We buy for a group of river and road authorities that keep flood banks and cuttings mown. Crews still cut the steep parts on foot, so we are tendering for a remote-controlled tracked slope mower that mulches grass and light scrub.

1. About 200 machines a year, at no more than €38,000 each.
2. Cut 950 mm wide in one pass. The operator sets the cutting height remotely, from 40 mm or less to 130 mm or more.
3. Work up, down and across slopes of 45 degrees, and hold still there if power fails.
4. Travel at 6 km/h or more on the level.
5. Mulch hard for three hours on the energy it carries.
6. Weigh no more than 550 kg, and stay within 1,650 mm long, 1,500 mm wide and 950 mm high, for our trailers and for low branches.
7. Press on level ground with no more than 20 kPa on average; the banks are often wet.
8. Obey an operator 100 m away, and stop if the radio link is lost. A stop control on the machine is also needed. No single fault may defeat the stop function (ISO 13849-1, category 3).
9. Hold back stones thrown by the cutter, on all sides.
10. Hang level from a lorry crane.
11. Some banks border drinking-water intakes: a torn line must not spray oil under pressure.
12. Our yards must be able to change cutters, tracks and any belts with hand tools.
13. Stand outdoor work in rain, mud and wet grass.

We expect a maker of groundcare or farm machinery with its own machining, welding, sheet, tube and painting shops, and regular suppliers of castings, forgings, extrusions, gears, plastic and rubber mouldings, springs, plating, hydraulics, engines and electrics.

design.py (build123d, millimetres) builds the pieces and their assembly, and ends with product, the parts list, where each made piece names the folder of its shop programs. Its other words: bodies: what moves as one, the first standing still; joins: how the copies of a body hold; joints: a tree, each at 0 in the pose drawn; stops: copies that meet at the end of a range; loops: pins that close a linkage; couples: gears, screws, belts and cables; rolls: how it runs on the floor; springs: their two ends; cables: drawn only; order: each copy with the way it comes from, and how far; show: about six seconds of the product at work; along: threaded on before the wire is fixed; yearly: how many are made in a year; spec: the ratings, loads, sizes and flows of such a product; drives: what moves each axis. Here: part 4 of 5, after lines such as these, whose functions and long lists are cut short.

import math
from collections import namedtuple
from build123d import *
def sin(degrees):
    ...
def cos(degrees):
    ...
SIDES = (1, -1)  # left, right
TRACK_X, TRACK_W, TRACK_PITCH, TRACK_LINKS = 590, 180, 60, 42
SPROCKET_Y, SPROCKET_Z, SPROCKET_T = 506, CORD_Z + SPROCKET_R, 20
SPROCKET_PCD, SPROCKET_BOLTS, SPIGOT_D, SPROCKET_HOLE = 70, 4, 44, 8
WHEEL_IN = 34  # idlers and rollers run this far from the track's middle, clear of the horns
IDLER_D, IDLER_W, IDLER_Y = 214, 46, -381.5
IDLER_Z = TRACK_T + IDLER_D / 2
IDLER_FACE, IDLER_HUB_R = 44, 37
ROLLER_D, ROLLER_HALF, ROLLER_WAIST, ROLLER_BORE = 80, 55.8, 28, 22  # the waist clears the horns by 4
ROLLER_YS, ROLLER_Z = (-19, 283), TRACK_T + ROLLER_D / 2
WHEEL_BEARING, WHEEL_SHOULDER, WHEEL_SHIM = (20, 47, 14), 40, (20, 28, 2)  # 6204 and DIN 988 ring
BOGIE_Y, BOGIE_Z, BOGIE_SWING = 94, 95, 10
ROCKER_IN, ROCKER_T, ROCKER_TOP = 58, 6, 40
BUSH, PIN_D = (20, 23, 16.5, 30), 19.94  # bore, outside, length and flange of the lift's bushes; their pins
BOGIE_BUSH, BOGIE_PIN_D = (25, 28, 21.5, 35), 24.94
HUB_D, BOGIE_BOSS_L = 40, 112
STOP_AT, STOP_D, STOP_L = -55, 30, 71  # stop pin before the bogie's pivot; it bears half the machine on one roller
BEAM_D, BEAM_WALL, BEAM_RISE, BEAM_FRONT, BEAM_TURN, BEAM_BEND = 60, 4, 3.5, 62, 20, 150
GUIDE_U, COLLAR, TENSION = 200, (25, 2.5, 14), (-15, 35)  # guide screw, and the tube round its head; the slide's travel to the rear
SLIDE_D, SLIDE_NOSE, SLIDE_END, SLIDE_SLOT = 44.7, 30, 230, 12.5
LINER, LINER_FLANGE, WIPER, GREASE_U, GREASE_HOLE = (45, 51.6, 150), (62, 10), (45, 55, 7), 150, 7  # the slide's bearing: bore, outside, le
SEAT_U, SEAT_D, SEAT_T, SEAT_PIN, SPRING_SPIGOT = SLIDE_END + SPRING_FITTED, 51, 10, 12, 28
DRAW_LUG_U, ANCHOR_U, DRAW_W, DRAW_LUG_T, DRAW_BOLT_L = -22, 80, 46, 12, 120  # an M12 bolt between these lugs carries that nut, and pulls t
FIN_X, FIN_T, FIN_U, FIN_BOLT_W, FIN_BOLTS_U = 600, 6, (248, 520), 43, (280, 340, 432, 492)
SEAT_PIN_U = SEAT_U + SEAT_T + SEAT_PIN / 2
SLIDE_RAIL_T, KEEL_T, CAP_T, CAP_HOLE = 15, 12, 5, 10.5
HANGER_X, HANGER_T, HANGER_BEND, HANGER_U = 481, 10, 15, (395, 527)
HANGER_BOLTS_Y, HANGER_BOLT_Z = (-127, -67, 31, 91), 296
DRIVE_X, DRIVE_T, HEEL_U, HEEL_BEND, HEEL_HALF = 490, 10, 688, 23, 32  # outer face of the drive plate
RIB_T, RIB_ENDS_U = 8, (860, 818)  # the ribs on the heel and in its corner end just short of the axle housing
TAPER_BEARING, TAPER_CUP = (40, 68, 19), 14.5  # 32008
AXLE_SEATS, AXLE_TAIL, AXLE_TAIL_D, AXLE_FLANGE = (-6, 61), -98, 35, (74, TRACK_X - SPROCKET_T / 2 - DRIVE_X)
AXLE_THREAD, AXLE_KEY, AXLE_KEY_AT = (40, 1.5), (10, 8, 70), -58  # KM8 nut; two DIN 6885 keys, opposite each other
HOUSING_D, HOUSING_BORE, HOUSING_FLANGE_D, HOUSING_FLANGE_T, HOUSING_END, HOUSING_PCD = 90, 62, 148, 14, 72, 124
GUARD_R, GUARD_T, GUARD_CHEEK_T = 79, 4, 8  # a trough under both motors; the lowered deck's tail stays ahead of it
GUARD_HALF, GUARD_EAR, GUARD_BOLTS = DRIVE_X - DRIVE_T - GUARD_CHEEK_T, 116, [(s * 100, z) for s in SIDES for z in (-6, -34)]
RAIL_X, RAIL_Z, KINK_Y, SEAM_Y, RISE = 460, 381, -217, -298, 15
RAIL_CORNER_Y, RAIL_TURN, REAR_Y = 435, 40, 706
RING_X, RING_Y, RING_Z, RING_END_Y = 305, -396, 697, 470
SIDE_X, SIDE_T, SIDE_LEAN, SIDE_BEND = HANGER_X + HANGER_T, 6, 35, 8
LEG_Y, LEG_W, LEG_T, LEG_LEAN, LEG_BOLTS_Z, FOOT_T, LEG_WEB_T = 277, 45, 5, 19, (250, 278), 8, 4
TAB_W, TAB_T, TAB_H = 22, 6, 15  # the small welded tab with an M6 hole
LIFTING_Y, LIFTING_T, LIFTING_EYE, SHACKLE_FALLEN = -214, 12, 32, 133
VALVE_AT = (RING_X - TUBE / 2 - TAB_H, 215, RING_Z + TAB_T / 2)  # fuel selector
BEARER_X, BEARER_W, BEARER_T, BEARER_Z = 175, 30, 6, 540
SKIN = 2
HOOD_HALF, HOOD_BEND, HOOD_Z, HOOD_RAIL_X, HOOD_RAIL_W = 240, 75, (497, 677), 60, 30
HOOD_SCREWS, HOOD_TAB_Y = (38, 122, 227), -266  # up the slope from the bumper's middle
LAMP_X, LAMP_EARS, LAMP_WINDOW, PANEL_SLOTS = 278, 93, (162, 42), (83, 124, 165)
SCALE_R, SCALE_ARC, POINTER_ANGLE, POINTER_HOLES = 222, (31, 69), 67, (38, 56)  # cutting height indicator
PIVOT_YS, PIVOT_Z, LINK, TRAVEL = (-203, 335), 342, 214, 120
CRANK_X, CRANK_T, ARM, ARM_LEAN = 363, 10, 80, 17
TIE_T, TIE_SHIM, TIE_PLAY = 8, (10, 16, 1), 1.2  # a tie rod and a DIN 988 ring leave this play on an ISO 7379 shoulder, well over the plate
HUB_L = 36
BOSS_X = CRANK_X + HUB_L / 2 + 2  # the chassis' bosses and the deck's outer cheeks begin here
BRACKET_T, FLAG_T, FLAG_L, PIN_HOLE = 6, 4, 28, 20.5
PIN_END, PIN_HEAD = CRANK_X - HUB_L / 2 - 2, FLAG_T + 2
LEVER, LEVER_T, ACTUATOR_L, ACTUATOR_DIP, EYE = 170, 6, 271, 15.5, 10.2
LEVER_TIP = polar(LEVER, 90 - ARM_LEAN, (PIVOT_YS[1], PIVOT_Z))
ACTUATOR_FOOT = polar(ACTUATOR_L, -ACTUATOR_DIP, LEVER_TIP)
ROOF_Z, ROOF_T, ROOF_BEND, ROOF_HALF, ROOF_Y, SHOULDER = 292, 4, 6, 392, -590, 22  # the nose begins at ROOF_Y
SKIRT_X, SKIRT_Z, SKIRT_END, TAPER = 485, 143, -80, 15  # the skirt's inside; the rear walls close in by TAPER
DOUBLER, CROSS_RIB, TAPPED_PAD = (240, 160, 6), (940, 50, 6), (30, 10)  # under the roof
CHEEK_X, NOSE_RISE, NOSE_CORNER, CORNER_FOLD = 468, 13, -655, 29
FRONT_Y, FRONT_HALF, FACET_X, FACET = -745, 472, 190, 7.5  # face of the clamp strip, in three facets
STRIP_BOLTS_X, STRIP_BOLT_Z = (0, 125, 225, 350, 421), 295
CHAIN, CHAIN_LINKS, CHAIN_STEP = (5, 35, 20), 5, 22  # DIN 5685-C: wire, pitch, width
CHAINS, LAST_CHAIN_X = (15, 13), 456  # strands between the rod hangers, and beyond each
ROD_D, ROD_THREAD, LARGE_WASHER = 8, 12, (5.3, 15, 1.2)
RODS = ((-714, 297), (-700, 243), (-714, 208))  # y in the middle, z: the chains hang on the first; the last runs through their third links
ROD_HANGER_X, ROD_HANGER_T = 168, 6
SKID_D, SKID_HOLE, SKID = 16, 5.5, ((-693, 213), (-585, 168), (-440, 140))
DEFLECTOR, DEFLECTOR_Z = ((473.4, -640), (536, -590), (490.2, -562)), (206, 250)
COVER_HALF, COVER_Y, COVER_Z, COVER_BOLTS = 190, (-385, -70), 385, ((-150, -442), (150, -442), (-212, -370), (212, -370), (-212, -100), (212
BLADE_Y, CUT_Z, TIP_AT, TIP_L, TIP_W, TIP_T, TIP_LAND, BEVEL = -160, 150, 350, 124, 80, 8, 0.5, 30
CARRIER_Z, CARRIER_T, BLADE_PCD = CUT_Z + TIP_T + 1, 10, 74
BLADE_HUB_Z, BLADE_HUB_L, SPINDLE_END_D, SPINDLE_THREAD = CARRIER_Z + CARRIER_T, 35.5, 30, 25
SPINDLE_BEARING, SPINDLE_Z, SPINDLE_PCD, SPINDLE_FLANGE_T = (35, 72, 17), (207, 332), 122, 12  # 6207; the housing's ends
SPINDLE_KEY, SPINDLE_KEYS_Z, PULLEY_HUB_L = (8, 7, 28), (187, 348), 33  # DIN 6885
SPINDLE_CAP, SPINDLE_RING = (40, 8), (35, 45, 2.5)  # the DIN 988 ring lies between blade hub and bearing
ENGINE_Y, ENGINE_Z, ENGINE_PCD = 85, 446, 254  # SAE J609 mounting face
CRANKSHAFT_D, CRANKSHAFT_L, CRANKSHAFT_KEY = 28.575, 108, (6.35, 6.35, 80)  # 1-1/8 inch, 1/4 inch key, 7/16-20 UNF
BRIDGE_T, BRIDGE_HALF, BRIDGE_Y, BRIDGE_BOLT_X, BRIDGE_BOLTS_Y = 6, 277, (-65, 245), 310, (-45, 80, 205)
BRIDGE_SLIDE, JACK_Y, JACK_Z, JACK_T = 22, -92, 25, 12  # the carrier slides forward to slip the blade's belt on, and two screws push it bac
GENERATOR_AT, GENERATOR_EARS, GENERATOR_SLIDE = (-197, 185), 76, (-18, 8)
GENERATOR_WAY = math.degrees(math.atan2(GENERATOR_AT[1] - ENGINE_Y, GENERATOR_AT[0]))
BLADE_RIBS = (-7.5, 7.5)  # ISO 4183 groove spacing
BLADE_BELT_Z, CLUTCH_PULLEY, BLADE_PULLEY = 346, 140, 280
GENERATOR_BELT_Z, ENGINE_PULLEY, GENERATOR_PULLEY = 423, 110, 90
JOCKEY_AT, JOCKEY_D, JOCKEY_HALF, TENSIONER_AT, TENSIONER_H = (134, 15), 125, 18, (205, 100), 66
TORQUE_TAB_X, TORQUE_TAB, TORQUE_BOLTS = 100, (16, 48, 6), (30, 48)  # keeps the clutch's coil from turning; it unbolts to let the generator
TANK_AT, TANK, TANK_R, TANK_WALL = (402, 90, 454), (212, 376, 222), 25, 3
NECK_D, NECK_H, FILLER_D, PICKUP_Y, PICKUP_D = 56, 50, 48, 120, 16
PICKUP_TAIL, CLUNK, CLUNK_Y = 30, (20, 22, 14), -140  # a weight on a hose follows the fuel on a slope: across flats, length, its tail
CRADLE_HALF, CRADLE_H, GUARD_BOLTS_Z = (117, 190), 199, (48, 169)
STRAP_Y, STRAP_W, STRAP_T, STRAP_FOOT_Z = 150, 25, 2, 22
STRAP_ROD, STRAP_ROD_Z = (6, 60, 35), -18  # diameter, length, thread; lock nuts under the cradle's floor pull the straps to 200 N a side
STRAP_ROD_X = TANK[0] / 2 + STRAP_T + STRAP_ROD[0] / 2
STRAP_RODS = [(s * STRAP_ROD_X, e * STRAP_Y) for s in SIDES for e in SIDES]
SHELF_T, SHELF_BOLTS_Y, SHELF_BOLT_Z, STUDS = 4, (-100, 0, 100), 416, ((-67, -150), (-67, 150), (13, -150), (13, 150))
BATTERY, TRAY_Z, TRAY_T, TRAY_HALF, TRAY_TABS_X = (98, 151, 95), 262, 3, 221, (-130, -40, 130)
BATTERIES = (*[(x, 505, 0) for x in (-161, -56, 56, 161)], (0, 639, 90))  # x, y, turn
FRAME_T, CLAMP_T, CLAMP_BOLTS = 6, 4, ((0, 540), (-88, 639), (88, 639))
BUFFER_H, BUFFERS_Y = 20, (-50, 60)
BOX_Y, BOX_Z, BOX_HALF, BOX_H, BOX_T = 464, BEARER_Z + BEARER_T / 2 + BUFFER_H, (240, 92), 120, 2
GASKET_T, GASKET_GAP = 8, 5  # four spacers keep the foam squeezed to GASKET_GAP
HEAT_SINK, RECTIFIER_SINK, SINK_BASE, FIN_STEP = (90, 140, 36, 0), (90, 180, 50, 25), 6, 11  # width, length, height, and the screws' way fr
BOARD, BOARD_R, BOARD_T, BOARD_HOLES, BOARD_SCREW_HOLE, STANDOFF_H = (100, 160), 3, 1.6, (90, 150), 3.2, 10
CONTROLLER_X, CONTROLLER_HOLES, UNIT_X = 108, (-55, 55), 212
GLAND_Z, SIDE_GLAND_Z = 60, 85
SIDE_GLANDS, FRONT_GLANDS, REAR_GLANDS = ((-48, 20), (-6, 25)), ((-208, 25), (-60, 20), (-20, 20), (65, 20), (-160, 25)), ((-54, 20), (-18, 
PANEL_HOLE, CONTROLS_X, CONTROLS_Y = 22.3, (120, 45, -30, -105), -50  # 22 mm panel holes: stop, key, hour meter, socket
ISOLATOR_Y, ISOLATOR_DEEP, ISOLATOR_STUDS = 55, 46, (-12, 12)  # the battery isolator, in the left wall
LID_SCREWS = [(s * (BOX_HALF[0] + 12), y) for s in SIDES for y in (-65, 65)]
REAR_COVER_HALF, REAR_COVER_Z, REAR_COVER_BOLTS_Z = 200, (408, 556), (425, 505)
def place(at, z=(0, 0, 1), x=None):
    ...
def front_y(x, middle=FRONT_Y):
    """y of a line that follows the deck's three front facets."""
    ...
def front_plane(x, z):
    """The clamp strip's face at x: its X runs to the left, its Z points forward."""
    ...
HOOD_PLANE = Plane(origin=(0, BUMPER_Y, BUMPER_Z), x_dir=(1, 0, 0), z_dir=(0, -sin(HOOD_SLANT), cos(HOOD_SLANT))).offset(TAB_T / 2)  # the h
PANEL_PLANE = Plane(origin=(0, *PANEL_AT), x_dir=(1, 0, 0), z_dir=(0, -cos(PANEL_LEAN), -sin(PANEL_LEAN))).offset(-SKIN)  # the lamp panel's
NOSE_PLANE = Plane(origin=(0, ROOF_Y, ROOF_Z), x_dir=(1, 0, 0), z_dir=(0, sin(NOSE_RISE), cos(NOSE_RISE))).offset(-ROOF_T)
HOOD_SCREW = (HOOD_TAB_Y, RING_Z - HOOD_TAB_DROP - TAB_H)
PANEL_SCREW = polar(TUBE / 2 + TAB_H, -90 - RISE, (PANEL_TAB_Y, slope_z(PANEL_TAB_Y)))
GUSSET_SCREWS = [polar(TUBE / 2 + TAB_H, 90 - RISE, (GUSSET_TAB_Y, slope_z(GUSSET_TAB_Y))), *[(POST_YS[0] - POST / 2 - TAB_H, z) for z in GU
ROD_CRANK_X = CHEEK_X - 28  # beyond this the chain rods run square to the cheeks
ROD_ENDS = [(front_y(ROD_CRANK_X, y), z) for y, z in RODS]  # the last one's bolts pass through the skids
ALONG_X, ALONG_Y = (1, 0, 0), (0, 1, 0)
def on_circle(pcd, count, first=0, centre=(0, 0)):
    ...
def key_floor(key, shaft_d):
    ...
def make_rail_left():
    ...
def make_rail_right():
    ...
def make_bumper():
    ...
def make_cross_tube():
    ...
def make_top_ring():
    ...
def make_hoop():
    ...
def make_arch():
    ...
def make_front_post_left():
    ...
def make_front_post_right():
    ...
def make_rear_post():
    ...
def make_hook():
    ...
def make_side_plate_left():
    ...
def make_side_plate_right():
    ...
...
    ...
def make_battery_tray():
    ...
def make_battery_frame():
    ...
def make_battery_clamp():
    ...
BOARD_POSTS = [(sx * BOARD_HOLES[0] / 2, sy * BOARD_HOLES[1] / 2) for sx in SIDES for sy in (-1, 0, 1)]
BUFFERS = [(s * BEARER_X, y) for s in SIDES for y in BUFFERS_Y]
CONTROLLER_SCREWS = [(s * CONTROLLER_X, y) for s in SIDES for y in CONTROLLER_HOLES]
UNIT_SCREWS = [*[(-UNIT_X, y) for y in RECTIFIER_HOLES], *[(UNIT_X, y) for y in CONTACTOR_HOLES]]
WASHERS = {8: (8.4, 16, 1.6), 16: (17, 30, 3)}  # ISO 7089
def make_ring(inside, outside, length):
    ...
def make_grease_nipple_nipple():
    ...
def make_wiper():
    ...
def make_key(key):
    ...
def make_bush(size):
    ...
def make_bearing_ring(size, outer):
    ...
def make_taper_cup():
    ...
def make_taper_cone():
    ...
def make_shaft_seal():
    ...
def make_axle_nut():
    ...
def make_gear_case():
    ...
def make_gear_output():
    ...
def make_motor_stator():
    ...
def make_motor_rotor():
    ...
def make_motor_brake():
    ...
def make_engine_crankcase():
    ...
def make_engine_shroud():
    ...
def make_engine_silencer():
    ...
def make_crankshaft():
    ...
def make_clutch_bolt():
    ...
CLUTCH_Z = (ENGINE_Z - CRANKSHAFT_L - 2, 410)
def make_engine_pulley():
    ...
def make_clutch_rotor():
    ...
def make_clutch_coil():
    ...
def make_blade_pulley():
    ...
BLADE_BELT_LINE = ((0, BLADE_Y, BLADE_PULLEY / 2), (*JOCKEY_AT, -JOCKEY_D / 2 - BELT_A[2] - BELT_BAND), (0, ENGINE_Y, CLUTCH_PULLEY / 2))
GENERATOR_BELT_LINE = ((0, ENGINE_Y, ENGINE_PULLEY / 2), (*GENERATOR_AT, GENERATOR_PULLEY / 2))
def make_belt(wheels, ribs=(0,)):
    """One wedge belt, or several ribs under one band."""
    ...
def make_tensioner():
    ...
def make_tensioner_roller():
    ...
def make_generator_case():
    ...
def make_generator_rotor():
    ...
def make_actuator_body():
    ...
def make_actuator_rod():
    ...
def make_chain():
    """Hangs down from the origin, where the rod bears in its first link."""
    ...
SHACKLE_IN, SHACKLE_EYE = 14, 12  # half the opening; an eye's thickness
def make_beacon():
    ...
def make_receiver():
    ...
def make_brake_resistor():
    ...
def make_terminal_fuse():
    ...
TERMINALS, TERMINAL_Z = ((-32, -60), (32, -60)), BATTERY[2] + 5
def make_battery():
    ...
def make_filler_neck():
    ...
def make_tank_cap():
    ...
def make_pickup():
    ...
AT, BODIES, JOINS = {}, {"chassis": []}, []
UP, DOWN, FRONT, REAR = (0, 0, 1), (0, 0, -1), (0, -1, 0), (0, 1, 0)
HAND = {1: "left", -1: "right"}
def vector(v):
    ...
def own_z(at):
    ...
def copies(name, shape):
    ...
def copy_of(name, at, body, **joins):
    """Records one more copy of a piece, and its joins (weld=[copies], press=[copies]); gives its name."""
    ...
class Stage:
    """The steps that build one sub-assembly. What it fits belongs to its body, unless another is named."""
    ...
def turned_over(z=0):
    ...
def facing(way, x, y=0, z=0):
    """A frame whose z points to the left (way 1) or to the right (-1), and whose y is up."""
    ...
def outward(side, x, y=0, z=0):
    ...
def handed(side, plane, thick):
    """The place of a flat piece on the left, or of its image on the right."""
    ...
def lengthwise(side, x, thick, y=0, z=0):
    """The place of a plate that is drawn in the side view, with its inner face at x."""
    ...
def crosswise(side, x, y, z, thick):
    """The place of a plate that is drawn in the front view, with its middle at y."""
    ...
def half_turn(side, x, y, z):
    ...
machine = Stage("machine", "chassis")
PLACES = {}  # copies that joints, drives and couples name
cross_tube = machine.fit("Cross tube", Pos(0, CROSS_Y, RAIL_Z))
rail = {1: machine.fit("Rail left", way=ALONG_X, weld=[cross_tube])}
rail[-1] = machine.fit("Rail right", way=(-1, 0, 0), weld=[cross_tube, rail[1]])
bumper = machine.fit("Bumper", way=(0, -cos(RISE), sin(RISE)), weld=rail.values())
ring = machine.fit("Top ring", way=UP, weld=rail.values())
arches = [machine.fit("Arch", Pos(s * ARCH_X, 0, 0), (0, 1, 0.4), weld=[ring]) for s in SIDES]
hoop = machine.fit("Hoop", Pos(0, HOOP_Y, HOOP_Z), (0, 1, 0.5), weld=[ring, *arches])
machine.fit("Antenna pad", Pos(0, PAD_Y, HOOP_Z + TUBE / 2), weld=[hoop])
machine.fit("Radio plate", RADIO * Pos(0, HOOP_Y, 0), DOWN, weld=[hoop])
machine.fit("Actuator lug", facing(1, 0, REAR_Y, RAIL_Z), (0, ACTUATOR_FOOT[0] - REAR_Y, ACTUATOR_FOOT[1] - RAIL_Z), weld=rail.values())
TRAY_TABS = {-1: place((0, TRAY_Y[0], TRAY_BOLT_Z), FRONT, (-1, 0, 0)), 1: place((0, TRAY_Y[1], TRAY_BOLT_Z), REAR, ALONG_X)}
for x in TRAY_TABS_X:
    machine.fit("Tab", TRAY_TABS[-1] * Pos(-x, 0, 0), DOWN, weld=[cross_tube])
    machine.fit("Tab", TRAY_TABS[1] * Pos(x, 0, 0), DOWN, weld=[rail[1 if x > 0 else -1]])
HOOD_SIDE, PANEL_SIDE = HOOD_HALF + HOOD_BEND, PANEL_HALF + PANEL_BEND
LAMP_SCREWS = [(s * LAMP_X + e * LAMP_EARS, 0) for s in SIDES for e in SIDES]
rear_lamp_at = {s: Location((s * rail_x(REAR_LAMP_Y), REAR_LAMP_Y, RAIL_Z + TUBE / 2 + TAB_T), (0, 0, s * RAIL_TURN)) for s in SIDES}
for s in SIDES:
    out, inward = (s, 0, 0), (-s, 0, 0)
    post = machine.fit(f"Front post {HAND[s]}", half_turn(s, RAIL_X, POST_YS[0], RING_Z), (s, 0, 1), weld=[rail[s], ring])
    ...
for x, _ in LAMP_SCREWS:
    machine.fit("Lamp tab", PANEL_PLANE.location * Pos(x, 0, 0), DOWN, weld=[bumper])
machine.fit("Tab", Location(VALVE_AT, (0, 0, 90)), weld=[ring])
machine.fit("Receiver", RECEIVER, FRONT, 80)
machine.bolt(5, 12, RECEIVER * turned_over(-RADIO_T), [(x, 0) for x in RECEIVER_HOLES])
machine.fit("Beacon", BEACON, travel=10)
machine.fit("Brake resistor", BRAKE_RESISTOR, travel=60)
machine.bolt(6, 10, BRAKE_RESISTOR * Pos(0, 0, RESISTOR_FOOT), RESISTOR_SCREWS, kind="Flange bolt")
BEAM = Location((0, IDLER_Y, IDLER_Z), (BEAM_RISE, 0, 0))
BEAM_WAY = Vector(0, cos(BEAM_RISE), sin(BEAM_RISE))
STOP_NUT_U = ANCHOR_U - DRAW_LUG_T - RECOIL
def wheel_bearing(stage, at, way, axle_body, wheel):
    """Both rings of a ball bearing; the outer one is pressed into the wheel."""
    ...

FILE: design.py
def undercarriage(s):
    hand, x, out, inward = HAND[s], s * TRACK_X, (s, 0, 0), (-s, 0, 0)
    stage, on_axis = Stage(f"{hand} undercarriage", "chassis"), lambda u: BEAM * place((x, u, 0), ALONG_Y, ALONG_X)
    beam = stage.fit("Beam", BEAM * Location((x, 0, 0), (0, 90 - 90 * s, 0)))
    stage.fit(f"Hanger {hand}", BEAM * Pos(s * HANGER_X, 0, 0), inward, weld=[beam])
    plate = stage.fit(f"Drive plate {hand}", BEAM * Pos(s * (DRIVE_X - DRIVE_T), 0, 0), REAR, weld=[beam])
    stage.fit("Heel rib", BEAM * Rot(0, 90 - 90 * s, 0), (s, 2, 0), weld=[plate])
    stage.fit("Drive rib", BEAM * handed(s, Plane.XY.offset(HEEL_HALF), RIB_T), out, weld=[plate])
    stage.fit("Guide collar", BEAM * outward(s, TRACK_X + BEAM_D / 2, GUIDE_U), weld=[beam])
    stage.fit("Fin", BEAM * lengthwise(s, FIN_X, FIN_T), UP, weld=[beam])
    keel = stage.fit("Keel", BEAM * lengthwise(s, TRACK_X - KEEL_T / 2, KEEL_T), DOWN, weld=[beam])
    pivot = outward(s, TRACK_X, BOGIE_Y, BOGIE_Z)
    bogie_boss = stage.fit("Bogie boss", pivot, travel=80, weld=[keel])
    PLACES[hand, "stop"] = stage.fit("Stop pin", pivot * Pos(s * STOP_AT, 0, KEEL_T / 2 - STOP_L), inward, weld=[keel])
    stage.fit("Anchor lug", BEAM * place((x, ANCHOR_U, 0), FRONT, ALONG_X), UP, weld=[beam])
    stage.fit("Seat pin", BEAM * Pos(x, SEAT_PIN_U, -BEAM_D / 2), travel=70, weld=[beam])
    stage.fit("Slide rail", BEAM * lengthwise(s, FIN_X - SLIDE_RAIL_T, SLIDE_RAIL_T), UP, 60)
    stage.bolt(10, 35, BEAM * outward(s, FIN_X + FIN_T), [(s * u, FIN_BOLT_W) for u in FIN_BOLTS_U], grip=FIN_T + SLIDE_RAIL_T)

    stage.fit("Spring seat", on_axis(SEAT_U), -BEAM_WAY, 490)
    PLACES[hand, "spring"] = stage.fit("Track spring", on_axis(SLIDE_END), -BEAM_WAY, 480, f"{hand} tensioner")
    tensioner = Stage(f"{hand} tensioner", f"{hand} tensioner")
    PLACES[hand, "slide"] = slide = tensioner.fit("Tension slide", on_axis(0))
    tensioner.fit("Draw lug", BEAM * place((x, DRAW_LUG_U + DRAW_LUG_T, 0), FRONT, ALONG_X), UP, weld=[slide])
    tensioner.fit("Idler axle", outward(s, TRACK_X, IDLER_Y, IDLER_Z), travel=120, press=[slide])
    liner = Stage(f"{hand} liner", "chassis")
    sleeve = liner.fit("Slide liner", on_axis(BEAM_FRONT))
    liner.fit("Wiper", on_axis(BEAM_FRONT - LINER_FLANGE[1]), -BEAM_WAY, 15, press=[sleeve])
    tensioner.take(liner, BEAM_WAY, 210)
    stage.take(tensioner, -BEAM_WAY, 220)
    guide = BEAM * outward(s, TRACK_X - BEAM_D / 2 - 0.1, GUIDE_U)  # the nut seats on the screw's shoulder, and leaves the tube round
    PLACES[hand, "guide"] = stage.fit("Shoulder screw 12x60", guide, travel=85)
    stage.fit("Nut M10", guide * turned_over(), travel=22)
    stage.fit("Grease nipple", BEAM * outward(s, TRACK_X + BEAM_D / 2, GREASE_U), travel=10)
    draw, on_bolt = Stage(f"{hand} draw bolt", tensioner.body), lambda u: on_axis(u) * Pos(0, -DRAW_W, 0)
    draw.fit(f"Bolt M12x{DRAW_BOLT_L}", on_bolt(DRAW_LUG_U + DRAW_BOLT_L))
    draw.fit("Nut M12", on_bolt(STOP_NUT_U) * turned_over(), travel=DRAW_BOLT_L, body=f"{hand} stop nut")
    stage.take(draw, path=[vector(BEAM_WAY * (DRAW_LUG_T + 1)), [0, 0, 40]])
    for way, which in ((s, "outer"), (-s, "inner")):
        idler, at = Stage(f"{hand} {which} idler", f"{hand} {which} idler"), facing(way, x + way * WHEEL_IN, IDLER_Y, IDLER_Z)
        PLACES[hand, which] = disc = idler.fit("Idler", at)
        idler.bolt(8, 12, at * Pos(*PLUG_AT, IDLER_FACE))
        wheel_bearing(idler, at, (-way, 0, 0), tensioner.body, disc)
        idler.fit("Bearing spacer", at * Pos(0, 0, WHEEL_BEARING[2]), body=tensioner.body)
        wheel_bearing(idler, at * Pos(0, 0, IDLER_W - WHEEL_BEARING[2]), (way, 0, 0), tensioner.body, disc)
        stage.fit("Wheel shim", at * Pos(0, 0, -WHEEL_SHIM[2]), travel=60, body=tensioner.body)
        stage.take(idler, (way, 0, 0), 60)
        stage.fit("End cap", at * Pos(0, 0, IDLER_W), body=tensioner.body)
        stage.bolt(10, 25, at * Pos(0, 0, IDLER_W + CAP_T), body=tensioner.body)

    bogie = f"{hand} bogie"
    for way in SIDES:
        stage.fit("Bogie bush", facing(way, x + way * BOGIE_BOSS_L / 2, BOGIE_Y, BOGIE_Z), press=[bogie_boss])
    stage.fit("Bogie pin", pivot, travel=180, body=bogie)
    stage.fit(f"Rocker {hand}", Pos(s * (TRACK_X + ROCKER_IN), BOGIE_Y, BOGIE_Z), out, body=bogie)
    for y, which in zip(ROLLER_YS, ("front", "rear")):
        roller, at = Stage(f"{hand} {which} roller", f"{hand} {which} roller"), outward(s, TRACK_X, y, ROLLER_Z)
        PLACES[hand, which] = drum = roller.fit("Roller", at)
        roller.fit("Roller axle", at, travel=140, body=bogie)
        for way in SIDES:
            end = facing(way, x + way * ROLLER_HALF, y, ROLLER_Z)
            wheel_bearing(roller, end * Pos(0, 0, -WHEEL_BEARING[2]), (way, 0, 0), bogie, drum)
            roller.fit("Wheel shim", end, travel=10, body=bogie)
        stage.take(roller, DOWN, 90)
        stage.bolt(10, 25, at * Pos(0, 0, ROCKER_IN + ROCKER_T), body=bogie)
    PLACES[hand, "rocker"] = stage.fit("Inner rocker", lengthwise(s, TRACK_X - ROCKER_IN - ROCKER_T, ROCKER_T, BOGIE_Y, BOGIE_Z), inward, body=bogie)
    stage.bolt(10, 25, facing(-s, x - s * (ROCKER_IN + ROCKER_T), 0, ROLLER_Z), [(-s * y, 0) for y in ROLLER_YS], body=bogie)
    for way in SIDES:
        at = facing(way, x + way * (ROCKER_IN + ROCKER_T), BOGIE_Y, BOGIE_Z)
        stage.fit("Washer M16", at, body=bogie)
        stage.fit("Nut M16", at * Pos(0, 0, WASHERS[16][2]), body=bogie)

    drive, wheel, (inner, outer) = outward(s, DRIVE_X, SPROCKET_Y, SPROCKET_Z), f"{hand} sprocket", AXLE_SEATS
    hub, races = Stage(f"{hand} drive axle", "chassis"), (drive * Pos(0, 0, outer - TAPER_BEARING[2]), drive * turned_over(inner + TAPER_BEARING[2]))
    housing = hub.fit("Axle housing", drive)
    cones = []
    for at in races:
        cones.append(copy_of("Taper bearing cone", at, wheel))
        hub.put([copy_of("Taper bearing cup", at, "chassis", press=[housing]), cones[-1]], own_z(at), 40)
    hub.fit("Shaft seal", drive * Pos(0, 0, outer + 2), press=[housing])
    hub.fit("Drive axle", drive, travel=180, body=wheel, press=cones)
    hub.fit("Axle nut", drive * turned_over(inner), travel=100, body=wheel)
    for way in SIDES:
        hub.fit("Axle key", drive * Rot(0, 0, 90 - 90 * way) * Pos(key_floor(AXLE_KEY, AXLE_TAIL_D), 0, AXLE_KEY_AT), (0, s * way, 0), body=wheel)
    stage.take(hub, out, 120)
    parts = (("Gear case", "chassis"), ("Motor stator", "chassis"), ("Motor brake", "chassis"), ("Gear output", wheel), ("Motor rotor", f"{hand} rotor"))
    PLACES[hand, "gearmotor"] = gearmotor = [copy_of(name, drive, body) for name, body in parts]
    stage.put(gearmotor, inward, 100)
    stage.bolt(10, 40, drive * Pos(0, 0, HOUSING_FLANGE_T), on_circle(HOUSING_PCD, 6, 30))
    PLACES[hand, "sprocket"] = stage.fit("Sprocket", drive * Pos(0, 0, AXLE_FLANGE[1]), body=wheel)
    stage.bolt(12, 35, drive * Pos(0, 0, AXLE_FLANGE[1] + SPROCKET_T), on_circle(SPROCKET_PCD, SPROCKET_BOLTS, 60), body=wheel)

    machine.take(stage, DOWN, 120)
    machine.bolt(10, 30, facing(-s, s * HANGER_X, 0, HANGER_BOLT_Z), [(-s * y, 0) for y in HANGER_BOLTS_Y], grip=HANGER_T + SIDE_T)
    machine.bolt(10, 20, facing(-s, s * (DRIVE_X - DRIVE_T - FOOT_T), LEG_Y), [(0, z) for z in LEG_BOLTS_Z])


for s in SIDES:
    undercarriage(s)
trough = Stage("motor guard", "chassis")
motor_guard = trough.fit("Motor guard", Pos(0, SPROCKET_Y, SPROCKET_Z))
for s in SIDES:
    trough.fit("Guard cheek", lengthwise(s, GUARD_HALF, GUARD_CHEEK_T, SPROCKET_Y, SPROCKET_Z), (s, 0, 0), weld=[motor_guard])
machine.take(trough, DOWN, 110)
for s in SIDES:
    machine.bolt(10, 20, facing(-s, s * GUARD_HALF, SPROCKET_Y, SPROCKET_Z), GUARD_BOLTS)

# ---- Batteries
tray = Stage("battery tray", "chassis")
tray.fit("Battery frame", Pos(0, 0, TRAY_Z + TRAY_T), travel=100, weld=[tray.fit("Battery tray")])
BATTERY_AT = [Location((x, y, TRAY_Z + TRAY_T), (0, 0, turn)) for x, y, turn in BATTERIES]
for at in BATTERY_AT:
    tray.fit("Battery", at, travel=60)
CLAMP = Pos(0, 0, TRAY_Z + TRAY_T + BATTERY[2])
tray.fit("Battery clamp", CLAMP)
tray.bolt(8, 120, CLAMP * Pos(0, 0, CLAMP_T), CLAMP_BOLTS, grip=TRAY_T + BATTERY[2] + CLAMP_T)
FUSES = {name: BATTERY_AT[k] * Pos(*TERMINALS[1], TERMINAL_Z) for name, k in (("Main fuse", 3), ("Board fuse", 4))}
for name, at in FUSES.items():
    tray.fit(name, at, travel=15)
machine.take(tray, path=[[0, 0, -42], [0, 340, 0]])  # it comes out this way too, over the motors, with nothing else taken off
for s, frame in TRAY_TABS.items():
    machine.bolt(6, 10, frame * Pos(0, 0, TRAY_T), [(s * x, 0) for x in TRAY_TABS_X], kind="Flange bolt")

# ---- Deck
deck = Stage("deck", "deck")
DECK_PINS_Y = [y - LINK for y in PIVOT_YS]
roof = deck.fit("Deck roof")
deck.fit_all("Clinch nut M6", turned_over(ROOF_Z - ROOF_T), [(x, -y) for x, y in COVER_BOLTS], 10, press=[roof])
nose = deck.fit("Deck nose", NOSE_PLANE, FRONT, weld=[roof])
front_cheeks, walls, hangers = [], [], []
for s in SIDES:
    out = (s, 0, 0)
    walls.append(deck.fit("Deck wall", handed(s, Plane(origin=(SKIRT_X, SKIRT_END, 0), x_dir=(-sin(TAPER), cos(TAPER), 0), z_dir=(cos(TAPER), sin(TAPER), 0)).offset(-ROOF_T), ROOF_T), DOWN, 160, weld=[roof]))
    cheek = deck.fit("Deck cheek", lengthwise(s, CHEEK_X, ROOF_T), out, weld=[nose])
    front_cheeks.append(cheek)
    deck.fit("Deck filler", crosswise(s, CHEEK_X, ROOF_Y + ROOF_T / 2, 0, ROOF_T), DOWN, 90, weld=[roof, cheek])
    cap = deck.fit("Deflector cap", handed(s, Plane.XY.offset(DEFLECTOR_Z[1]), ROOF_T), out, weld=[cheek])
    deck.fit("Deflector", Location((0, 0, sum(DEFLECTOR_Z) / 2), (0, 90 - 90 * s, 0)), out, weld=[cap])
    hangers.append(deck.fit("Rod hanger", lengthwise(s, ROD_HANGER_X - ROD_HANGER_T / 2, ROD_HANGER_T), DOWN, weld=[nose]))
    deck.fit("Jack lug", crosswise(s, BRIDGE_HALF, JACK_Y - JACK_T / 2, ROOF_Z, JACK_T), UP, weld=[roof])
    deck.fit("Skid", Pos(s * (CHEEK_X + ROOF_T + SKID_D / 2), 0, 0), DOWN, weld=[cheek])
    (y0, z0), (y1, z1) = BRACKET_SLOPE
    for y in DECK_PINS_Y:
        pair = [deck.fit("Bracket cheek", lengthwise(s, x, BRACKET_T, y, PIVOT_Z), UP, weld=[roof]) for x in (PIN_END - BRACKET_T, BOSS_X)]
        deck.fit("Bracket web", place((s * CRANK_X, y + y0, PIVOT_Z + z0), (0, z0 - z1, y1 - y0), ALONG_X), weld=pair)
deck.fit("Deck lip", way=FRONT, weld=[nose, *front_cheeks])
deck.fit("Chain bar", Pos(0, 0, RODS[-1][1]), DOWN, 80, weld=[*front_cheeks, *hangers])
deck_tail = deck.fit("Deck tail", way=DOWN, travel=160, weld=[roof, *walls])
deck.fit("Tail bar", Pos(0, 0, SKIRT_Z), REAR, weld=[deck_tail])
doubler = deck.fit("Spindle doubler", Pos(0, BLADE_Y, ROOF_Z - ROOF_T), DOWN, weld=[roof])
for s in SIDES:
    deck.fit("Cross rib", Pos(0, BLADE_Y + s * (DOUBLER[1] + CROSS_RIB[2]) / 2, 0), DOWN, 60, weld=[roof, doubler])
for x, y in (*BRIDGE_BOLTS, TENSIONER_AT):
    deck.fit("Tapped pad", Pos(x, y, ROOF_Z - ROOF_T), DOWN, weld=[roof])

rods = [copy_of("Chain rod", Pos(0, y, z), "deck") for y, z in RODS]
for rod, end, (through, length) in zip(rods, ROD_ENDS, ((0, 12), (0, 12), (SKID_D, 30))):
    deck.put([rod], None, 0, path=[[0, -6, 0], [0, 0, -40], [0, -80, 0]] if rod == rods[0] else [[0, -80, 0]])
    for s in SIDES:
        at = outward(s, CHEEK_X + ROOF_T + through, *end)
        deck.fit("Large washer", at)
        deck.bolt(5, length, at * Pos(0, 0, LARGE_WASHER[2]))
middle = [(k - (CHAINS[0] - 1) / 2) * CHAIN_STEP for k in range(CHAINS[0])]
first_x = 2 * ROD_HANGER_X - middle[-1]
hung = middle + [s * (first_x + k * (LAST_CHAIN_X - first_x) / (CHAINS[1] - 1)) for s in SIDES for k in range(CHAINS[1])]
strand = lambda x: Location((x, front_y(min(abs(x), ROD_CRANK_X), RODS[0][0]), RODS[0][1] + ROD_D / 2), (0, 0, math.copysign(FACET, x) * (FACET_X < abs(x) < ROD_CRANK_X)))
# The outermost strand on each side hangs on the rod's straight end, where it is the cheek that keeps it on
deck.put([copy_of("Chain", strand(x), "deck", **{"linked" if abs(x) < ROD_CRANK_X else "rests": rods[:1]}) for x in hung], None, 0, in_place="threaded")
deck.fit("Front flap", way=FRONT)
deck.fit("Clamp strip", way=FRONT)
for x in STRIP_BOLTS:
    deck.fit("Washer M8", front_plane(x, STRIP_BOLT_Z).location, travel=10)
    deck.bolt(8, 20, front_plane(x, STRIP_BOLT_Z).offset(WASHERS[8][2]), kind="Button screw")

# ---- Blade
SPINDLE = Pos(0, BLADE_Y, 0)
spindle_unit = Stage("spindle", "blade")
spindle_housing = spindle_unit.fit("Spindle housing", SPINDLE * Pos(0, 0, ROOF_Z), body="deck")
spindle = spindle_unit.fit("Spindle", SPINDLE, travel=180)
for z, way in ((SPINDLE_Z[0], DOWN), (SPINDLE_Z[1] - SPINDLE_BEARING[2], UP)):
    inner_ring = copy_of("Spindle bearing inner ring", SPINDLE * Pos(0, 0, z), "blade", press=[spindle])
    spindle_unit.put([inner_ring, copy_of("Spindle bearing outer ring", SPINDLE * Pos(0, 0, z), "deck", press=[spindle_housing])], way, 70)
spindle_unit.fit("Spindle ring", SPINDLE * Pos(0, 0, BLADE_HUB_Z + BLADE_HUB_L), DOWN, 50)
for z in SPINDLE_KEYS_Z:
    spindle_unit.fit("Spindle key", SPINDLE * Pos(key_floor(SPINDLE_KEY, SPINDLE_END_D), 0, z), ALONG_X)
deck.take(spindle_unit, UP, 140)
deck.bolt(10, 35, SPINDLE * Pos(0, 0, ROOF_Z + SPINDLE_FLANGE_T), SPINDLE_BOLTS, grip=SPINDLE_FLANGE_T + ROOF_T + DOUBLER[2])
deck.fit("Blade hub", SPINDLE * Pos(0, 0, BLADE_HUB_Z), DOWN, 60, "blade")
blade_pulley = deck.fit("Blade pulley", SPINDLE, travel=50, body="blade")
for at in (SPINDLE * turned_over(BLADE_HUB_Z), SPINDLE * Pos(0, 0, SPINDLE_Z[1] + PULLEY_HUB_L)):
    deck.fit("Spindle cap", at, body="blade")
    deck.bolt(12, 30, at * Pos(0, 0, SPINDLE_CAP[1]), body="blade")
blade = Stage("blade", "blade")
blade.fit("Blade carrier", SPINDLE * Pos(0, 0, CARRIER_Z))
for s in SIDES:
    at = half_turn(s, TIP_AT, BLADE_Y, CUT_Z)
    blade.fit("Blade tip", at, DOWN, body=f"{HAND[s]} tip")
    blade.fit("Tip bolt", at, DOWN, 60)
    blade.fit("Washer M16", at * Pos(0, 0, BLADE_HUB_Z - CUT_Z))
    blade.fit("Nut M16", at * Pos(0, 0, BLADE_HUB_Z - CUT_Z + WASHERS[16][2]))
deck.take(blade, DOWN, 80)
deck.bolt(12, 30, SPINDLE * turned_over(CARRIER_Z), on_circle(BLADE_PCD, 4, 45), body="blade")
TENSIONER = Location((*TENSIONER_AT, ROOF_Z), (0, 0, math.degrees(math.atan2(JOCKEY_AT[1] - TENSIONER_AT[1], JOCKEY_AT[0] - TENSIONER_AT[0]))))
jockey = copy_of("Tensioner roller", Pos(*JOCKEY_AT, BLADE_BELT_Z), "jockey")
deck.put([copy_of("Tensioner", TENSIONER, "deck"), jockey], UP, 80)
deck.bolt(10, 80, TENSIONER * Pos(0, 0, TENSIONER_H))

# ---- Engine, clutch and generator on their carrier
CRANK_AXIS, ENGINE, GENERATOR = Pos(0, ENGINE_Y, 0), Pos(0, ENGINE_Y, ENGINE_Z), Location((*GENERATOR_AT, ENGINE_Z), (0, 0, GENERATOR_WAY))
power = Stage("power unit", "deck")
power.fit("Engine carrier")
TORQUE = Pos(TORQUE_TAB_X, ENGINE_Y, ENGINE_Z - BRIDGE_T)
power.fit("Torque tab", TORQUE, DOWN)
power.fit_all("Large washer", TORQUE * turned_over(-TORQUE_TAB[2]), [(0, -y) for y in TORQUE_BOLTS])
power.bolt(5, 12, TORQUE * turned_over(-TORQUE_TAB[2] - LARGE_WASHER[2]), [(0, -y) for y in TORQUE_BOLTS])
engine = [copy_of(name, ENGINE, body) for name, body in (("Engine crankcase", "deck"), ("Crankshaft", "crankshaft"), ("Engine shroud", "deck"), ("Engine silencer", "deck"))]
power.put(engine, UP, 130)
power.bolt(10, 25, ENGINE * turned_over(-BRIDGE_T), on_circle(ENGINE_PCD, 4, 45))
generator = [copy_of("Generator case", GENERATOR, "deck"), copy_of("Generator rotor", GENERATOR, "generator")]
power.put(generator, UP, 45)
power.bolt(10, 20, GENERATOR * turned_over(-BRIDGE_T), [(0, s * GENERATOR_EARS) for s in SIDES])
power.fit("Crankshaft key", ENGINE * Pos(key_floor(CRANKSHAFT_KEY, CRANKSHAFT_D), 0, -54), ALONG_X, 20, "crankshaft")
engine_pulley = power.fit("Engine pulley", CRANK_AXIS, DOWN, 120, "crankshaft")
generator_belt = copy_of("Generator belt", Pos(0, 0, GENERATOR_BELT_Z), "deck")
power.put([generator_belt], None, 0, in_place="wound")
clutch = [copy_of("Clutch rotor", CRANK_AXIS, "crankshaft"), copy_of("Clutch coil", CRANK_AXIS, "deck")]
power.put(clutch, DOWN, 100)
power.fit("Clutch bolt", CRANK_AXIS * turned_over(CLUTCH_Z[0]), body="crankshaft")
deck.take(power, UP, 120)
blade_belt = copy_of("Blade belt", Pos(0, 0, BLADE_BELT_Z), "deck")
deck.put([blade_belt], None, 0, in_place="wound")  # it passes between clutch and pulley, and drops into the grooves with the carrier slid forward
deck.bolt(8, 50, place((0, BRIDGE_Y[0] - 50, ROOF_Z + JACK_Z), FRONT, ALONG_X), [(s * BRIDGE_HALF, 0) for s in SIDES])
deck.bolt(10, 20, Pos(0, 0, ROOF_Z + BRIDGE_T), BRIDGE_BOLTS)
deck.put([copy_of("Belt cover", Location(), "deck")], None, 0, path=[[0, 0, 38], [0, -420, 0]])
deck.bolt(6, 10, Pos(0, 0, ROOF_Z + SKIN), COVER_BOLTS[:4], kind="Flange bolt")
for x, y in COVER_BOLTS[4:]:  # these two lie under the cylinders, and take a ring spanner
    deck.put([copy_of("Flange bolt M6x10", Pos(x, y, ROOF_Z + SKIN), "deck")], None, 0, path=[[0, 0, 15], [0, -50, 0], [math.copysign(130, x), 0, 0], [0, 0, 560]])


# ---- Lift
def lift_cranks(stage, sides, y, shaft=None):
    """Cranks with their two hubs; the rear ones are welded to the shaft. The bushes go in when all is welded and reamed."""
    bushes = []
    for s in sides:
        crank = stage.fit("Lift crank", facing(1, s * CRANK_X, y, PIVOT_Z), (s, 0, 0))
        for at in (y, y - LINK):
            on_shaft = shaft and at == y
            hub = stage.fit("Crank hub", outward(s, CRANK_X, at, PIVOT_Z), weld=[crank, shaft] if on_shaft else [crank])
            bushes += [(facing(way, s * CRANK_X + way * HUB_L / 2, at, PIVOT_Z), hub) for way in ((s,) if on_shaft else SIDES)]
    for at, hub in bushes:
        stage.fit("Bush", at, press=[hub])


def flag_pin(name, at, body):
    """A pivot pin, with the flag that one screw holds."""
    pin = Stage(f"{name.lower()} {len(AT.get(name, [])) + 1}", body)
    pin.fit("Pin flag", at, weld=[pin.fit(name, at)])
    if body == "chassis":
        machine.take(pin, own_z(at), 165)
    else:
        machine.take(pin, path=[vector(own_z(at) * 55), [0, math.copysign(60, at.position.Y), 0], vector(own_z(at) * 150)])
    machine.bolt(6, 10, at * Pos(0, -FLAG_L, FLAG_T), kind="Flange bolt", body=body)


rear_cranks = Stage("rear cranks", "rear cranks")
lift_shaft = rear_cranks.fit("Lift shaft", facing(1, 0, PIVOT_YS[1], PIVOT_Z))
rear_cranks.fit("Lift lever", facing(1, 0, PIVOT_YS[1], PIVOT_Z), travel=360, weld=[lift_shaft])
lift_cranks(rear_cranks, SIDES, PIVOT_YS[1], lift_shaft)
machine.take(rear_cranks, path=[[0, -90, 0], [0, 0, -330]])
POINTER = facing(1, CRANK_X + CRANK_T / 2, PIVOT_YS[0], PIVOT_Z) * Rot(0, 0, 180 - POINTER_ANGLE)
ARM_TIPS = [(y + ARM_TIP[0], PIVOT_Z + ARM_TIP[1]) for y in PIVOT_YS]
for s in SIDES:
    flag_pin("Chassis pin", outward(s, SIDE_X + SIDE_T, PIVOT_YS[1], PIVOT_Z), "chassis")
    front_crank = Stage(f"{HAND[s]} front crank", f"{HAND[s]} front crank")
    lift_cranks(front_crank, (s,), PIVOT_YS[0])
    machine.take(front_crank, (-s, 0, 0), 60)
    flag_pin("Chassis pin", outward(s, SIDE_X + SIDE_T, PIVOT_YS[0], PIVOT_Z), "chassis")
    machine.fit("End cap", facing(-s, s * PIN_END, PIVOT_YS[0], PIVOT_Z))
    machine.bolt(10, 25, facing(-s, s * (PIN_END - CAP_T), PIVOT_YS[0], PIVOT_Z))
    machine.fit("Tie rod", lengthwise(s, CRANK_X + CRANK_T / 2 + TIE_SHIM[2] + TIE_PLAY / 2, TIE_T, *ARM_TIPS[0]), UP, 60, f"{HAND[s]} tie rod")
    for tip, body in zip(ARM_TIPS, (front_crank.body, "rear cranks")):
        seat = outward(s, CRANK_X + CRANK_T / 2, *tip)
        machine.fit("Tie rod shim", seat, UP, 40, body)
        machine.fit("Shoulder screw 10x10", seat, travel=30, body=body)
machine.fit("Pointer", POINTER, (0, -1, 1), 30, "left front crank")
machine.bolt(5, 12, POINTER * Pos(0, 0, SKIN), [(r, 0) for r in POINTER_HOLES], body="left front crank")
machine.take(deck, DOWN, 720)
for s in SIDES:
    for y in DECK_PINS_Y:
        at = outward(s, BOSS_X + BRACKET_T, y, PIVOT_Z)
        flag_pin("Deck pin", at, "deck")
        machine.fit("Grease nipple", at * Pos(0, 0, PIN_HEAD), travel=10, body="deck")
ACTUATOR_WAY = Vector(0, -cos(ACTUATOR_DIP), sin(ACTUATOR_DIP))
ACTUATOR = place((0, *ACTUATOR_FOOT), ACTUATOR_WAY, ALONG_X)
actuator = [copy_of("Actuator body", ACTUATOR, "actuator"), copy_of("Actuator rod", ACTUATOR, "actuator rod")]
machine.put(actuator, UP, 100)
for eye, body in ((ACTUATOR_FOOT, "actuator"), (LEVER_TIP, "actuator rod")):
    machine.fit("Shoulder screw 10x30", facing(1, -15.1, *eye), travel=50, body=body)
    machine.fit("Nut M8", facing(-1, -15.1, *eye), travel=20, body=body)

# ---- Tanks
for s in SIDES:
    at, upright = half_turn(s, *TANK_AT), Pos(s * TANK_AT[0], *TANK_AT[1:])
    tank = Stage(f"{HAND[s]} tank", "chassis")
    cradle = tank.fit("Tank cradle", at)
    flank, guard_studs = at * facing(1, CRADLE_HALF[0]), [(e * STRAP_Y, z) for e in SIDES for z in GUARD_BOLTS_Z]
    for name, frame, points in (("Stud M6x16", at * turned_over(), STUDS), ("Stud M6x12", flank * Pos(0, 0, -SKIN), guard_studs)):
        tank.put([copy_of(name, frame * Location(p), "chassis", press=[cradle]) for p in points], -own_z(frame), 20)
    tank.fit("Tank shelf", at, DOWN)
    tank.fit_all("Nut M6", at * turned_over(-SKIN - SHELF_T), STUDS, 15)
    bottle = Stage(f"{HAND[s]} bottle", "chassis")
    vessel = bottle.fit("Tank", upright)
    bottle.fit("Filler neck", upright * Pos(0, 0, TANK[2]), weld=[vessel])
    tank.take(bottle, UP, 220)
    for e in SIDES:
        strap = Stage(f"{HAND[s]} strap {2 - (e > 0)}", "chassis")
        band = strap.fit("Tank strap", at * Pos(0, e * STRAP_Y, 0))
        for way in SIDES:
            strap.fit("Strap rod", at * Pos(way * STRAP_ROD_X, e * STRAP_Y, STRAP_ROD_Z), (s * way, 0, 0), weld=[band])
        tank.take(strap, UP, 250)
    tank.fit_all("Nut M6", at * turned_over(-SKIN), STRAP_RODS, 25)
    tank.fit("Pickup", upright * Pos(0, PICKUP_Y, TANK[2]), press=[vessel])
    clunk = copy_of("Fuel clunk", upright * place((0, CLUNK_Y, TANK_WALL + CLUNK[0] / 2), REAR, ALONG_X), "chassis", rests=[vessel])
    tank.put([clunk], None, 0, path=[[0, 0, 10], [0, -CLUNK_Y - sum(CLUNK[1:]) / 2, 0], [0, 0, 280]])
    tank.fit("Tank cap", upright * Pos(0, 0, TANK[2] + NECK_H))
    tank.fit("Tank guard", lengthwise(s, TANK_AT[0] + CRADLE_HALF[0], SKIN, *TANK_AT[1:]), (s, 0, 0))
    tank.fit_all("Nut M6", flank * Pos(0, 0, SKIN), guard_studs, 15)
    machine.take(tank, (s, 0, 0), 240)
    machine.bolt(8, 12, outward(s, SHELF_X + SHELF_T, TANK_AT[1], SHELF_BOLT_Z), [(y, 0) for y in SHELF_BOLTS_Y])
machine.fit("Fuel valve", Location(VALVE_AT), travel=10)

# ---- Control box and rear cover
BOX, LID = Pos(0, BOX_Y, BOX_Z), Pos(0, BOX_Y, BOX_Z + BOX_H + GASKET_GAP + BOX_T)
machine.fit_all("Buffer", BOX * Pos(0, 0, -BUFFER_H), BUFFERS)
controls = Stage("control box", "chassis")
control_box = controls.fit("Control box", BOX)
controls.fit_all("Standoff", BOX, BOARD_POSTS, press=[control_box])
controls.fit_all("Clinch nut M5", BOX * turned_over(BOX_H - BOX_T), LID_SCREWS, 10, press=[control_box])
FLOOR = BOX * Pos(0, 0, BOX_T)
controls.fit_all("Motor controller", FLOOR, [(s * CONTROLLER_X, 0) for s in SIDES], 130)
controls.fit_all("Heat sink", BOX * turned_over(), [(s * CONTROLLER_X, 0) for s in SIDES])
controls.bolt(5, 16, BOX * turned_over(-SINK_BASE), CONTROLLER_SCREWS)
for name, s in (("Rectifier", -1), ("Contactor", 1)):
    controls.fit(name, FLOOR * Pos(s * UNIT_X, 0, 0), travel=130)
controls.fit("Rectifier sink", BOX * Pos(-UNIT_X - RECTIFIER_SINK[3], 0, 0) * turned_over())
controls.bolt(5, 16, BOX * turned_over(-SINK_BASE), UNIT_SCREWS[:2])
controls.bolt(5, 10, BOX * turned_over(), UNIT_SCREWS[2:])
ISOLATOR = BOX * place((BOX_HALF[0] - BOX_T, ISOLATOR_Y, SIDE_GLAND_Z), ALONG_X, ALONG_Y)
controls.fit("Isolator", ISOLATOR, (-1, 0, 0))
controls.fit("Panel nut", ISOLATOR * Pos(0, 0, BOX_T))
controls.fit("Main board", BOX * Pos(0, 0, STANDOFF_H), travel=130)
controls.fit_all("Board screw", BOX * Pos(0, 0, STANDOFF_H + BOARD_T), BOARD_POSTS, 15)

GLANDS = {hand: [(BOX * place((s * BOX_HALF[0], y, SIDE_GLAND_Z), (s, 0, 0), UP), d) for y, d in SIDE_GLANDS] for s, hand in HAND.items()}
for wall, s, row in (("front", -1, FRONT_GLANDS), ("rear", 1, REAR_GLANDS)):
    GLANDS[wall] = [(BOX * place((x, s * BOX_HALF[1], GLAND_Z), (0, s, 0), UP), d) for x, d in row]
for at, d in sum(GLANDS.values(), []):
    controls.fit(f"Cable gland M{d}", at, travel=15)
    controls.fit(f"Gland nut M{d}", at * turned_over(-BOX_T), travel=10)
machine.take(controls, (0, 1, 0.3), 220)
machine.bolt(6, 8, FLOOR, BUFFERS, kind="Flange bolt")
lid = Stage("lid", "chassis")
lid.fit("Lid gasket", LID * Pos(0, 0, -BOX_T), DOWN, glue=[lid.fit("Box lid", LID * Pos(0, 0, -BOX_T))])
STOP_BUTTON = LID * Pos(CONTROLS_X[0], CONTROLS_Y, 0)
stop_button = [copy_of("Stop button body", STOP_BUTTON, "chassis"), copy_of("Stop button head", STOP_BUTTON, "stop button")]
lid.put(stop_button, UP, 50)
for name, x in zip(("Key switch", "Hour meter", "Diagnostic socket"), CONTROLS_X[1:]):
    lid.fit(name, LID * Pos(x, CONTROLS_Y, 0), travel=50)
lid.fit_all("Panel nut", LID * turned_over(-BOX_T), [(x, -CONTROLS_Y) for x in CONTROLS_X], 50)
machine.fit_all("Lid spacer", BOX * Pos(0, 0, BOX_H), LID_SCREWS, 10)
machine.take(lid, path=[[0, 0, 45], [0, 220, 0]])
machine.bolt(5, 12, LID, LID_SCREWS)
machine.fit("Rear cover", way=REAR, travel=160)
machine.bolt(6, 10, place((0, REAR_Y + BEARER_T / 2 + SKIN, 0), REAR, (-1, 0, 0)), [(s * BEARER_X, z) for s in SIDES for z in REAR_COVER_BOLTS_Z], kind="Flange bolt")

# ---- Panels, lamps, shackles and tracks
machine.fit("Hood", way=FRONT, travel=320)
machine.bolt(6, 10, HOOD_PLANE.offset(SKIN), [(s * HOOD_RAIL_X, up) for s in SIDES for up in HOOD_SCREWS], kind="Button screw")
for s in SIDES:
    at = PANEL_PLANE.location * Pos(s * LAMP_X, 0, -TAB_T)
    machine.put([copy_of(name, at, "chassis") for name in ("Lamp housing", "Lamp lens")], None, 0, path=[vector(PANEL_PLANE.y_dir * -55), [0, -260, 0]])
machine.fit("Lamp panel", way=FRONT, travel=200)
machine.bolt(6, 16, PANEL_PLANE.offset(SKIN), LAMP_SCREWS, kind="Flange bolt")
for s in SIDES:
    machine.bolt(6, 10, outward(s, HOOD_SIDE + SKIN, *HOOD_SCREW), kind="Flange bolt")
    machine.bolt(6, 10, outward(s, PANEL_SIDE + SKIN, *PANEL_SCREW), kind="Flange bolt")
    machine.fit(f"Gusset {HAND[s]}", Pos(s * RAIL_X, 0, 0), (s, 0, 0))
    machine.bolt(6, 10, outward(s, RAIL_X + SKIN), [(s * y, z) for y, z in GUSSET_SCREWS], kind="Flange bolt")
    machine.fit("Rear lamp", rear_lamp_at[s], travel=15)
    eye = place((s * RING_X, LIFTING_Y, RING_Z + LIFTING_EYE), FRONT, ALONG_X) * Rot(0, 0, -SHACKLE_FALLEN * (s < 0))
    machine.fit("Shackle", eye, UP, 160, f"{HAND[s]} shackle")
    machine.fit("Shackle pin", eye * Pos(0, 0, SHACKLE_IN + SHACKLE_EYE), travel=60, body=f"{HAND[s]} shackle")
    PLACES[HAND[s], "track"] = copy_of("Track", facing(1, s * TRACK_X), "chassis")
    machine.put([PLACES[HAND[s], "track"]], None, 0, in_place="wound")


if __name__ == "__main__":
    assembly = Compound(children=[
        *copies("Cross tube", make_cross_tube()),  # Cross tube
        *copies("Rail left", make_rail_left()),  # Rail left
        *copies("Rail right", make_rail_right()),  # Rail right
        *copies("Bumper", make_bumper()),  # Bumper
        *copies("Top ring", make_top_ring()),  # Top ring
        *copies("Arch", make_arch()),  # Arch
        *copies("Hoop", make_hoop()),  # Hoop
        *copies("Antenna pad", make_antenna_pad()),  # Antenna pad
        *copies("Radio plate", make_radio_plate()),  # Radio plate
        *copies("Actuator lug", make_actuator_lug()),  # Actuator lug
        *copies("Tab", make_tab()),  # Tab
        *copies("Front post left", make_front_post_left()),  # Front post left
        *copies("Rear post", make_rear_post()),  # Rear post
        *copies("Hook", make_hook()),  # Hook
        *copies("Side plate left", make_side_plate_left()),  # Side plate left
        *copies("Rear lug", make_rear_lug()),  # Rear lug
        *copies("Pivot boss", make_pivot_boss()),  # Pivot boss
        *copies("Pivot gusset", make_pivot_gusset()),  # Pivot gusset
        *copies("Leg cheek", make_leg_cheek()),  # Leg cheek
        *copies("Leg foot", make_leg_foot()),  # Leg foot
        *copies("Leg web", make_leg_web()),  # Leg web
        *copies("Hood rail", make_hood_rail()),  # Hood rail
        *copies("Clevis lug", make_clevis_lug()),  # Clevis lug
        *copies("Lifting lug", make_lifting_lug()),  # Lifting lug
        *copies("Tank rail", make_tank_rail()),  # Tank rail
        *copies("Bearer", make_bearer()),  # Bearer
        *copies("Front post right", make_front_post_right()),  # Front post right
        *copies("Side plate right", make_side_plate_right()),  # Side plate right
        *copies("Lamp tab", make_lamp_tab()),  # Lamp tab
        *copies("Receiver", make_receiver()),  # Receiver
        *copies("Beacon", make_beacon()),  # Beacon
        *copies("Brake resistor", make_brake_resistor()),  # Brake resistor
        *copies("Battery tray", make_battery_tray()),  # Battery tray
        *copies("Battery frame", make_battery_frame()),  # Battery frame
        *copies("Battery", make_battery()),  # Battery
        *copies("Battery clamp", make_battery_clamp()),  # Battery clamp
        *copies("Main fuse", make_terminal_fuse()),  # Main fuse
        *copies("Board fuse", make_terminal_fuse()),  # Board fuse
        *copies("Beam", make_beam()),  # Beam
        *copies("Hanger left", make_hanger_left()),  # Hanger left
        *copies("Drive plate left", make_drive_plate_left()),  # Drive plate left
        *copies("Heel rib", make_heel_rib()),  # Heel rib
        *copies("Drive rib", make_drive_rib()),  # Drive rib
        *copies("Guide collar", make_guide_collar()),  # Guide collar
        *copies("Fin", make_fin()),  # Fin
        *copies("Keel", make_keel()),  # Keel
        *copies("Bogie boss", make_bogie_boss()),  # Bogie boss
        *copies("Stop pin", make_stop_pin()),  # Stop pin
        *copies("Anchor lug", make_anchor_lug()),  # Anchor lug
        *copies("Seat pin", make_seat_pin()),  # Seat pin
        *copies("Slide rail", make_slide_rail()),  # Slide rail
        *copies("Spring seat", make_spring_seat()),  # Spring seat
        *copies("Track spring", make_track_spring()),  # Track spring
        *copies("Tension slide", make_tension_slide()),  # Tension slide
        *copies("Draw lug", make_draw_lug()),  # Draw lug
        *copies("Idler axle", make_idler_axle()),  # Idler axle
        *copies("Slide liner", make_slide_liner()),  # Slide liner
        *copies("Wiper", make_wiper()),  # Wiper
        *copies("Grease nipple", make_grease_nipple_nipple()),  # Grease nipple
        *copies("Idler", make_idler()),  # Idler
        *copies("Wheel bearing inner ring", make_bearing_ring(WHEEL_BEARING, False)),  # Wheel bearing inner ring
        *copies("Wheel bearing outer ring", make_bearing_ring(WHEEL_BEARING, True)),  # Wheel bearing outer ring
        *copies("Bearing spacer", make_bearing_spacer()),  # Bearing spacer
        *copies("End cap", make_end_cap()),  # End cap
        *copies("Bush", make_bush(BUSH)),  # Bush
        *copies("Bogie bush", make_bush(BOGIE_BUSH)),  # Bogie bush
        *copies("Bogie pin", make_bogie_pin()),  # Bogie pin
        *copies("Rocker left", make_rocker_left()),  # Rocker left
        *copies("Roller", make_roller()),  # Roller
        *copies("Roller axle", make_roller_axle()),  # Roller axle
        *copies("Wheel shim", make_ring(*WHEEL_SHIM)),  # Wheel shim
        *copies("Inner rocker", make_inner_rocker()),  # Inner rocker
        *copies("Axle housing", make_axle_housing()),  # Axle housing
        *copies("Taper bearing cone", make_taper_cone()),  # Taper bearing cone
        *copies("Taper bearing cup", make_taper_cup()),  # Taper bearing cup
        *copies("Shaft seal", make_shaft_seal()),  # Shaft seal
        *copies("Drive axle", make_drive_axle()),  # Drive axle
        *copies("Axle nut", make_axle_nut()),  # Axle nut
        *copies("Axle key", make_key(AXLE_KEY)),  # Axle key
        *copies("Gear case", make_gear_case()),  # Gear case
        *copies("Motor stator", make_motor_stator()),  # Motor stator
        *copies("Motor brake", make_motor_brake()),  # Motor brake
        *copies("Gear output", make_gear_output()),  # Gear output
        *copies("Motor rotor", make_motor_rotor()),  # Motor rotor
        *copies("Sprocket", make_sprocket()),  # Sprocket
        *copies("Hanger right", make_hanger_right()),  # Hanger right
        *copies("Drive plate right", make_drive_plate_right()),  # Drive plate right
        *copies("Rocker right", make_rocker_right()),  # Rocker right
        *copies("Motor guard", make_motor_guard()),  # Motor guard
        *copies("Guard cheek", make_guard_cheek()),  # Guard cheek
        *copies("Deck roof", make_deck_roof()),  # Deck roof
        *copies("Deck nose", make_deck_nose()),  # Deck nose
        *copies("Deck wall", make_deck_wall()),  # Deck wall
        *copies("Deck cheek", make_deck_cheek()),  # Deck cheek
        *copies("Deck filler", make_deck_filler()),  # Deck filler
        *copies("Deflector cap", make_deflector_cap()),  # Deflector cap
        *copies("Deflector", make_deflector()),  # Deflector
        *copies("Rod hanger", make_rod_hanger()),  # Rod hanger
        *copies("Skid", make_skid()),  # Skid
        *copies("Bracket cheek", make_bracket_cheek()),  # Bracket cheek
        *copies("Bracket web", make_bracket_web()),  # Bracket web
        *copies("Deck lip", make_deck_lip()),  # Deck lip
        *copies("Jack lug", make_jack_lug()),  # Jack lug
        *copies("Chain bar", make_chain_bar()),  # Chain bar
        *copies("Deck tail", make_deck_tail()),  # Deck tail
        *copies("Tail bar", make_tail_bar()),  # Tail bar
        *copies("Spindle doubler", make_spindle_doubler()),  # Spindle doubler
        *copies("Cross rib", make_cross_rib()),  # Cross rib
        *copies("Tapped pad", make_tapped_pad()),  # Tapped pad
        *copies("Chain rod", make_chain_rod()),  # Chain rod
        *copies("Large washer", make_ring(*LARGE_WASHER)),  # Large washer
        *copies("Chain", make_chain()),  # Chain
        *copies("Front flap", make_front_flap()),  # Front flap
        *copies("Clamp strip", make_clamp_strip()),  # Clamp strip
        *copies("Spindle housing", make_spindle_housing()),  # Spindle housing
        *copies("Spindle", make_spindle()),  # Spindle
        *copies("Spindle bearing inner ring", make_bearing_ring(SPINDLE_BEARING, False)),  # Spindle bearing inner ring
        *copies("Spindle bearing outer ring", make_bearing_ring(SPINDLE_BEARING, True)),  # Spindle bearing outer ring
        *copies("Spindle ring", make_ring(*SPINDLE_RING)),  # Spindle ring
        *copies("Spindle key", make_key(SPINDLE_KEY)),  # Spindle key
        *copies("Blade hub", make_blade_hub()),  # Blade hub
        *copies("Blade pulley", make_blade_pulley()),  # Blade pulley
        *copies("Spindle cap", make_spindle_cap()),  # Spindle cap
        *copies("Blade carrier", make_blade_carrier()),  # Blade carrier
        *copies("Blade tip", make_blade_tip()),  # Blade tip
        *copies("Tip bolt", make_tip_bolt()),  # Tip bolt
        *copies("Tensioner roller", make_tensioner_roller()),  # Tensioner roller
        *copies("Tensioner", make_tensioner()),  # Tensioner
        *copies("Belt cover", make_belt_cover()),  # Belt cover
        *copies("Engine carrier", make_engine_carrier()),  # Engine carrier
        *copies("Torque tab", make_torque_tab()),  # Torque tab
        *copies("Engine crankcase", make_engine_crankcase()),  # Engine crankcase
        *copies("Crankshaft", make_crankshaft()),  # Crankshaft
        *copies("Engine shroud", make_engine_shroud()),  # Engine shroud
        *copies("Engine silencer", make_engine_silencer()),  # Engine silencer
        *copies("Generator case", make_generator_case()),  # Generator case
        *copies("Generator rotor", make_generator_rotor()),  # Generator rotor
        *copies("Crankshaft key", make_key(CRANKSHAFT_KEY)),  # Crankshaft key
        *copies("Engine pulley", make_engine_pulley()),  # Engine pulley
        *copies("Generator belt", make_belt(GENERATOR_BELT_LINE)),  # Generator belt
        *copies("Clutch rotor", make_clutch_rotor()),  # Clutch rotor
        *copies("Clutch coil", make_clutch_coil()),  # Clutch coil
        *copies("Clutch bolt", make_clutch_bolt()),  # Clutch bolt
        *copies("Blade belt", make_belt(BLADE_BELT_LINE, BLADE_RIBS)),  # Blade belt
        *copies("Lift shaft", make_lift_shaft()),  # Lift shaft
        *copies("Lift lever", make_lift_lever()),  # Lift lever
        *copies("Lift crank", make_lift_crank()),  # Lift crank
        *copies("Crank hub", make_crank_hub()),  # Crank hub
        *copies("Chassis pin", make_chassis_pin()),  # Chassis pin
        *copies("Pin flag", make_pin_flag()),  # Pin flag
        *copies("Tie rod", make_tie_rod()),  # Tie rod
        *copies("Tie rod shim", make_ring(*TIE_SHIM)),  # Tie rod shim
        *copies("Pointer", make_pointer()),  # Pointer
        *copies("Deck pin", make_deck_pin()),  # Deck pin
        *copies("Actuator body", make_actuator_body()),  # Actuator body
        *copies("Actuator rod", make_actuator_rod()),  # Actuator rod
        *copies("Tank cradle", make_tank_cradle()),  # Tank cradle
        *copies("Tank shelf", make_tank_shelf()),  # Tank shelf
        *copies("Tank", make_tank()),  # Tank
        *copies("Filler neck", make_filler_neck()),  # Filler neck
        *copies("Tank cap", make_tank_cap()),  # Tank cap
        *copies("Pickup", make_pickup()),  # Pickup
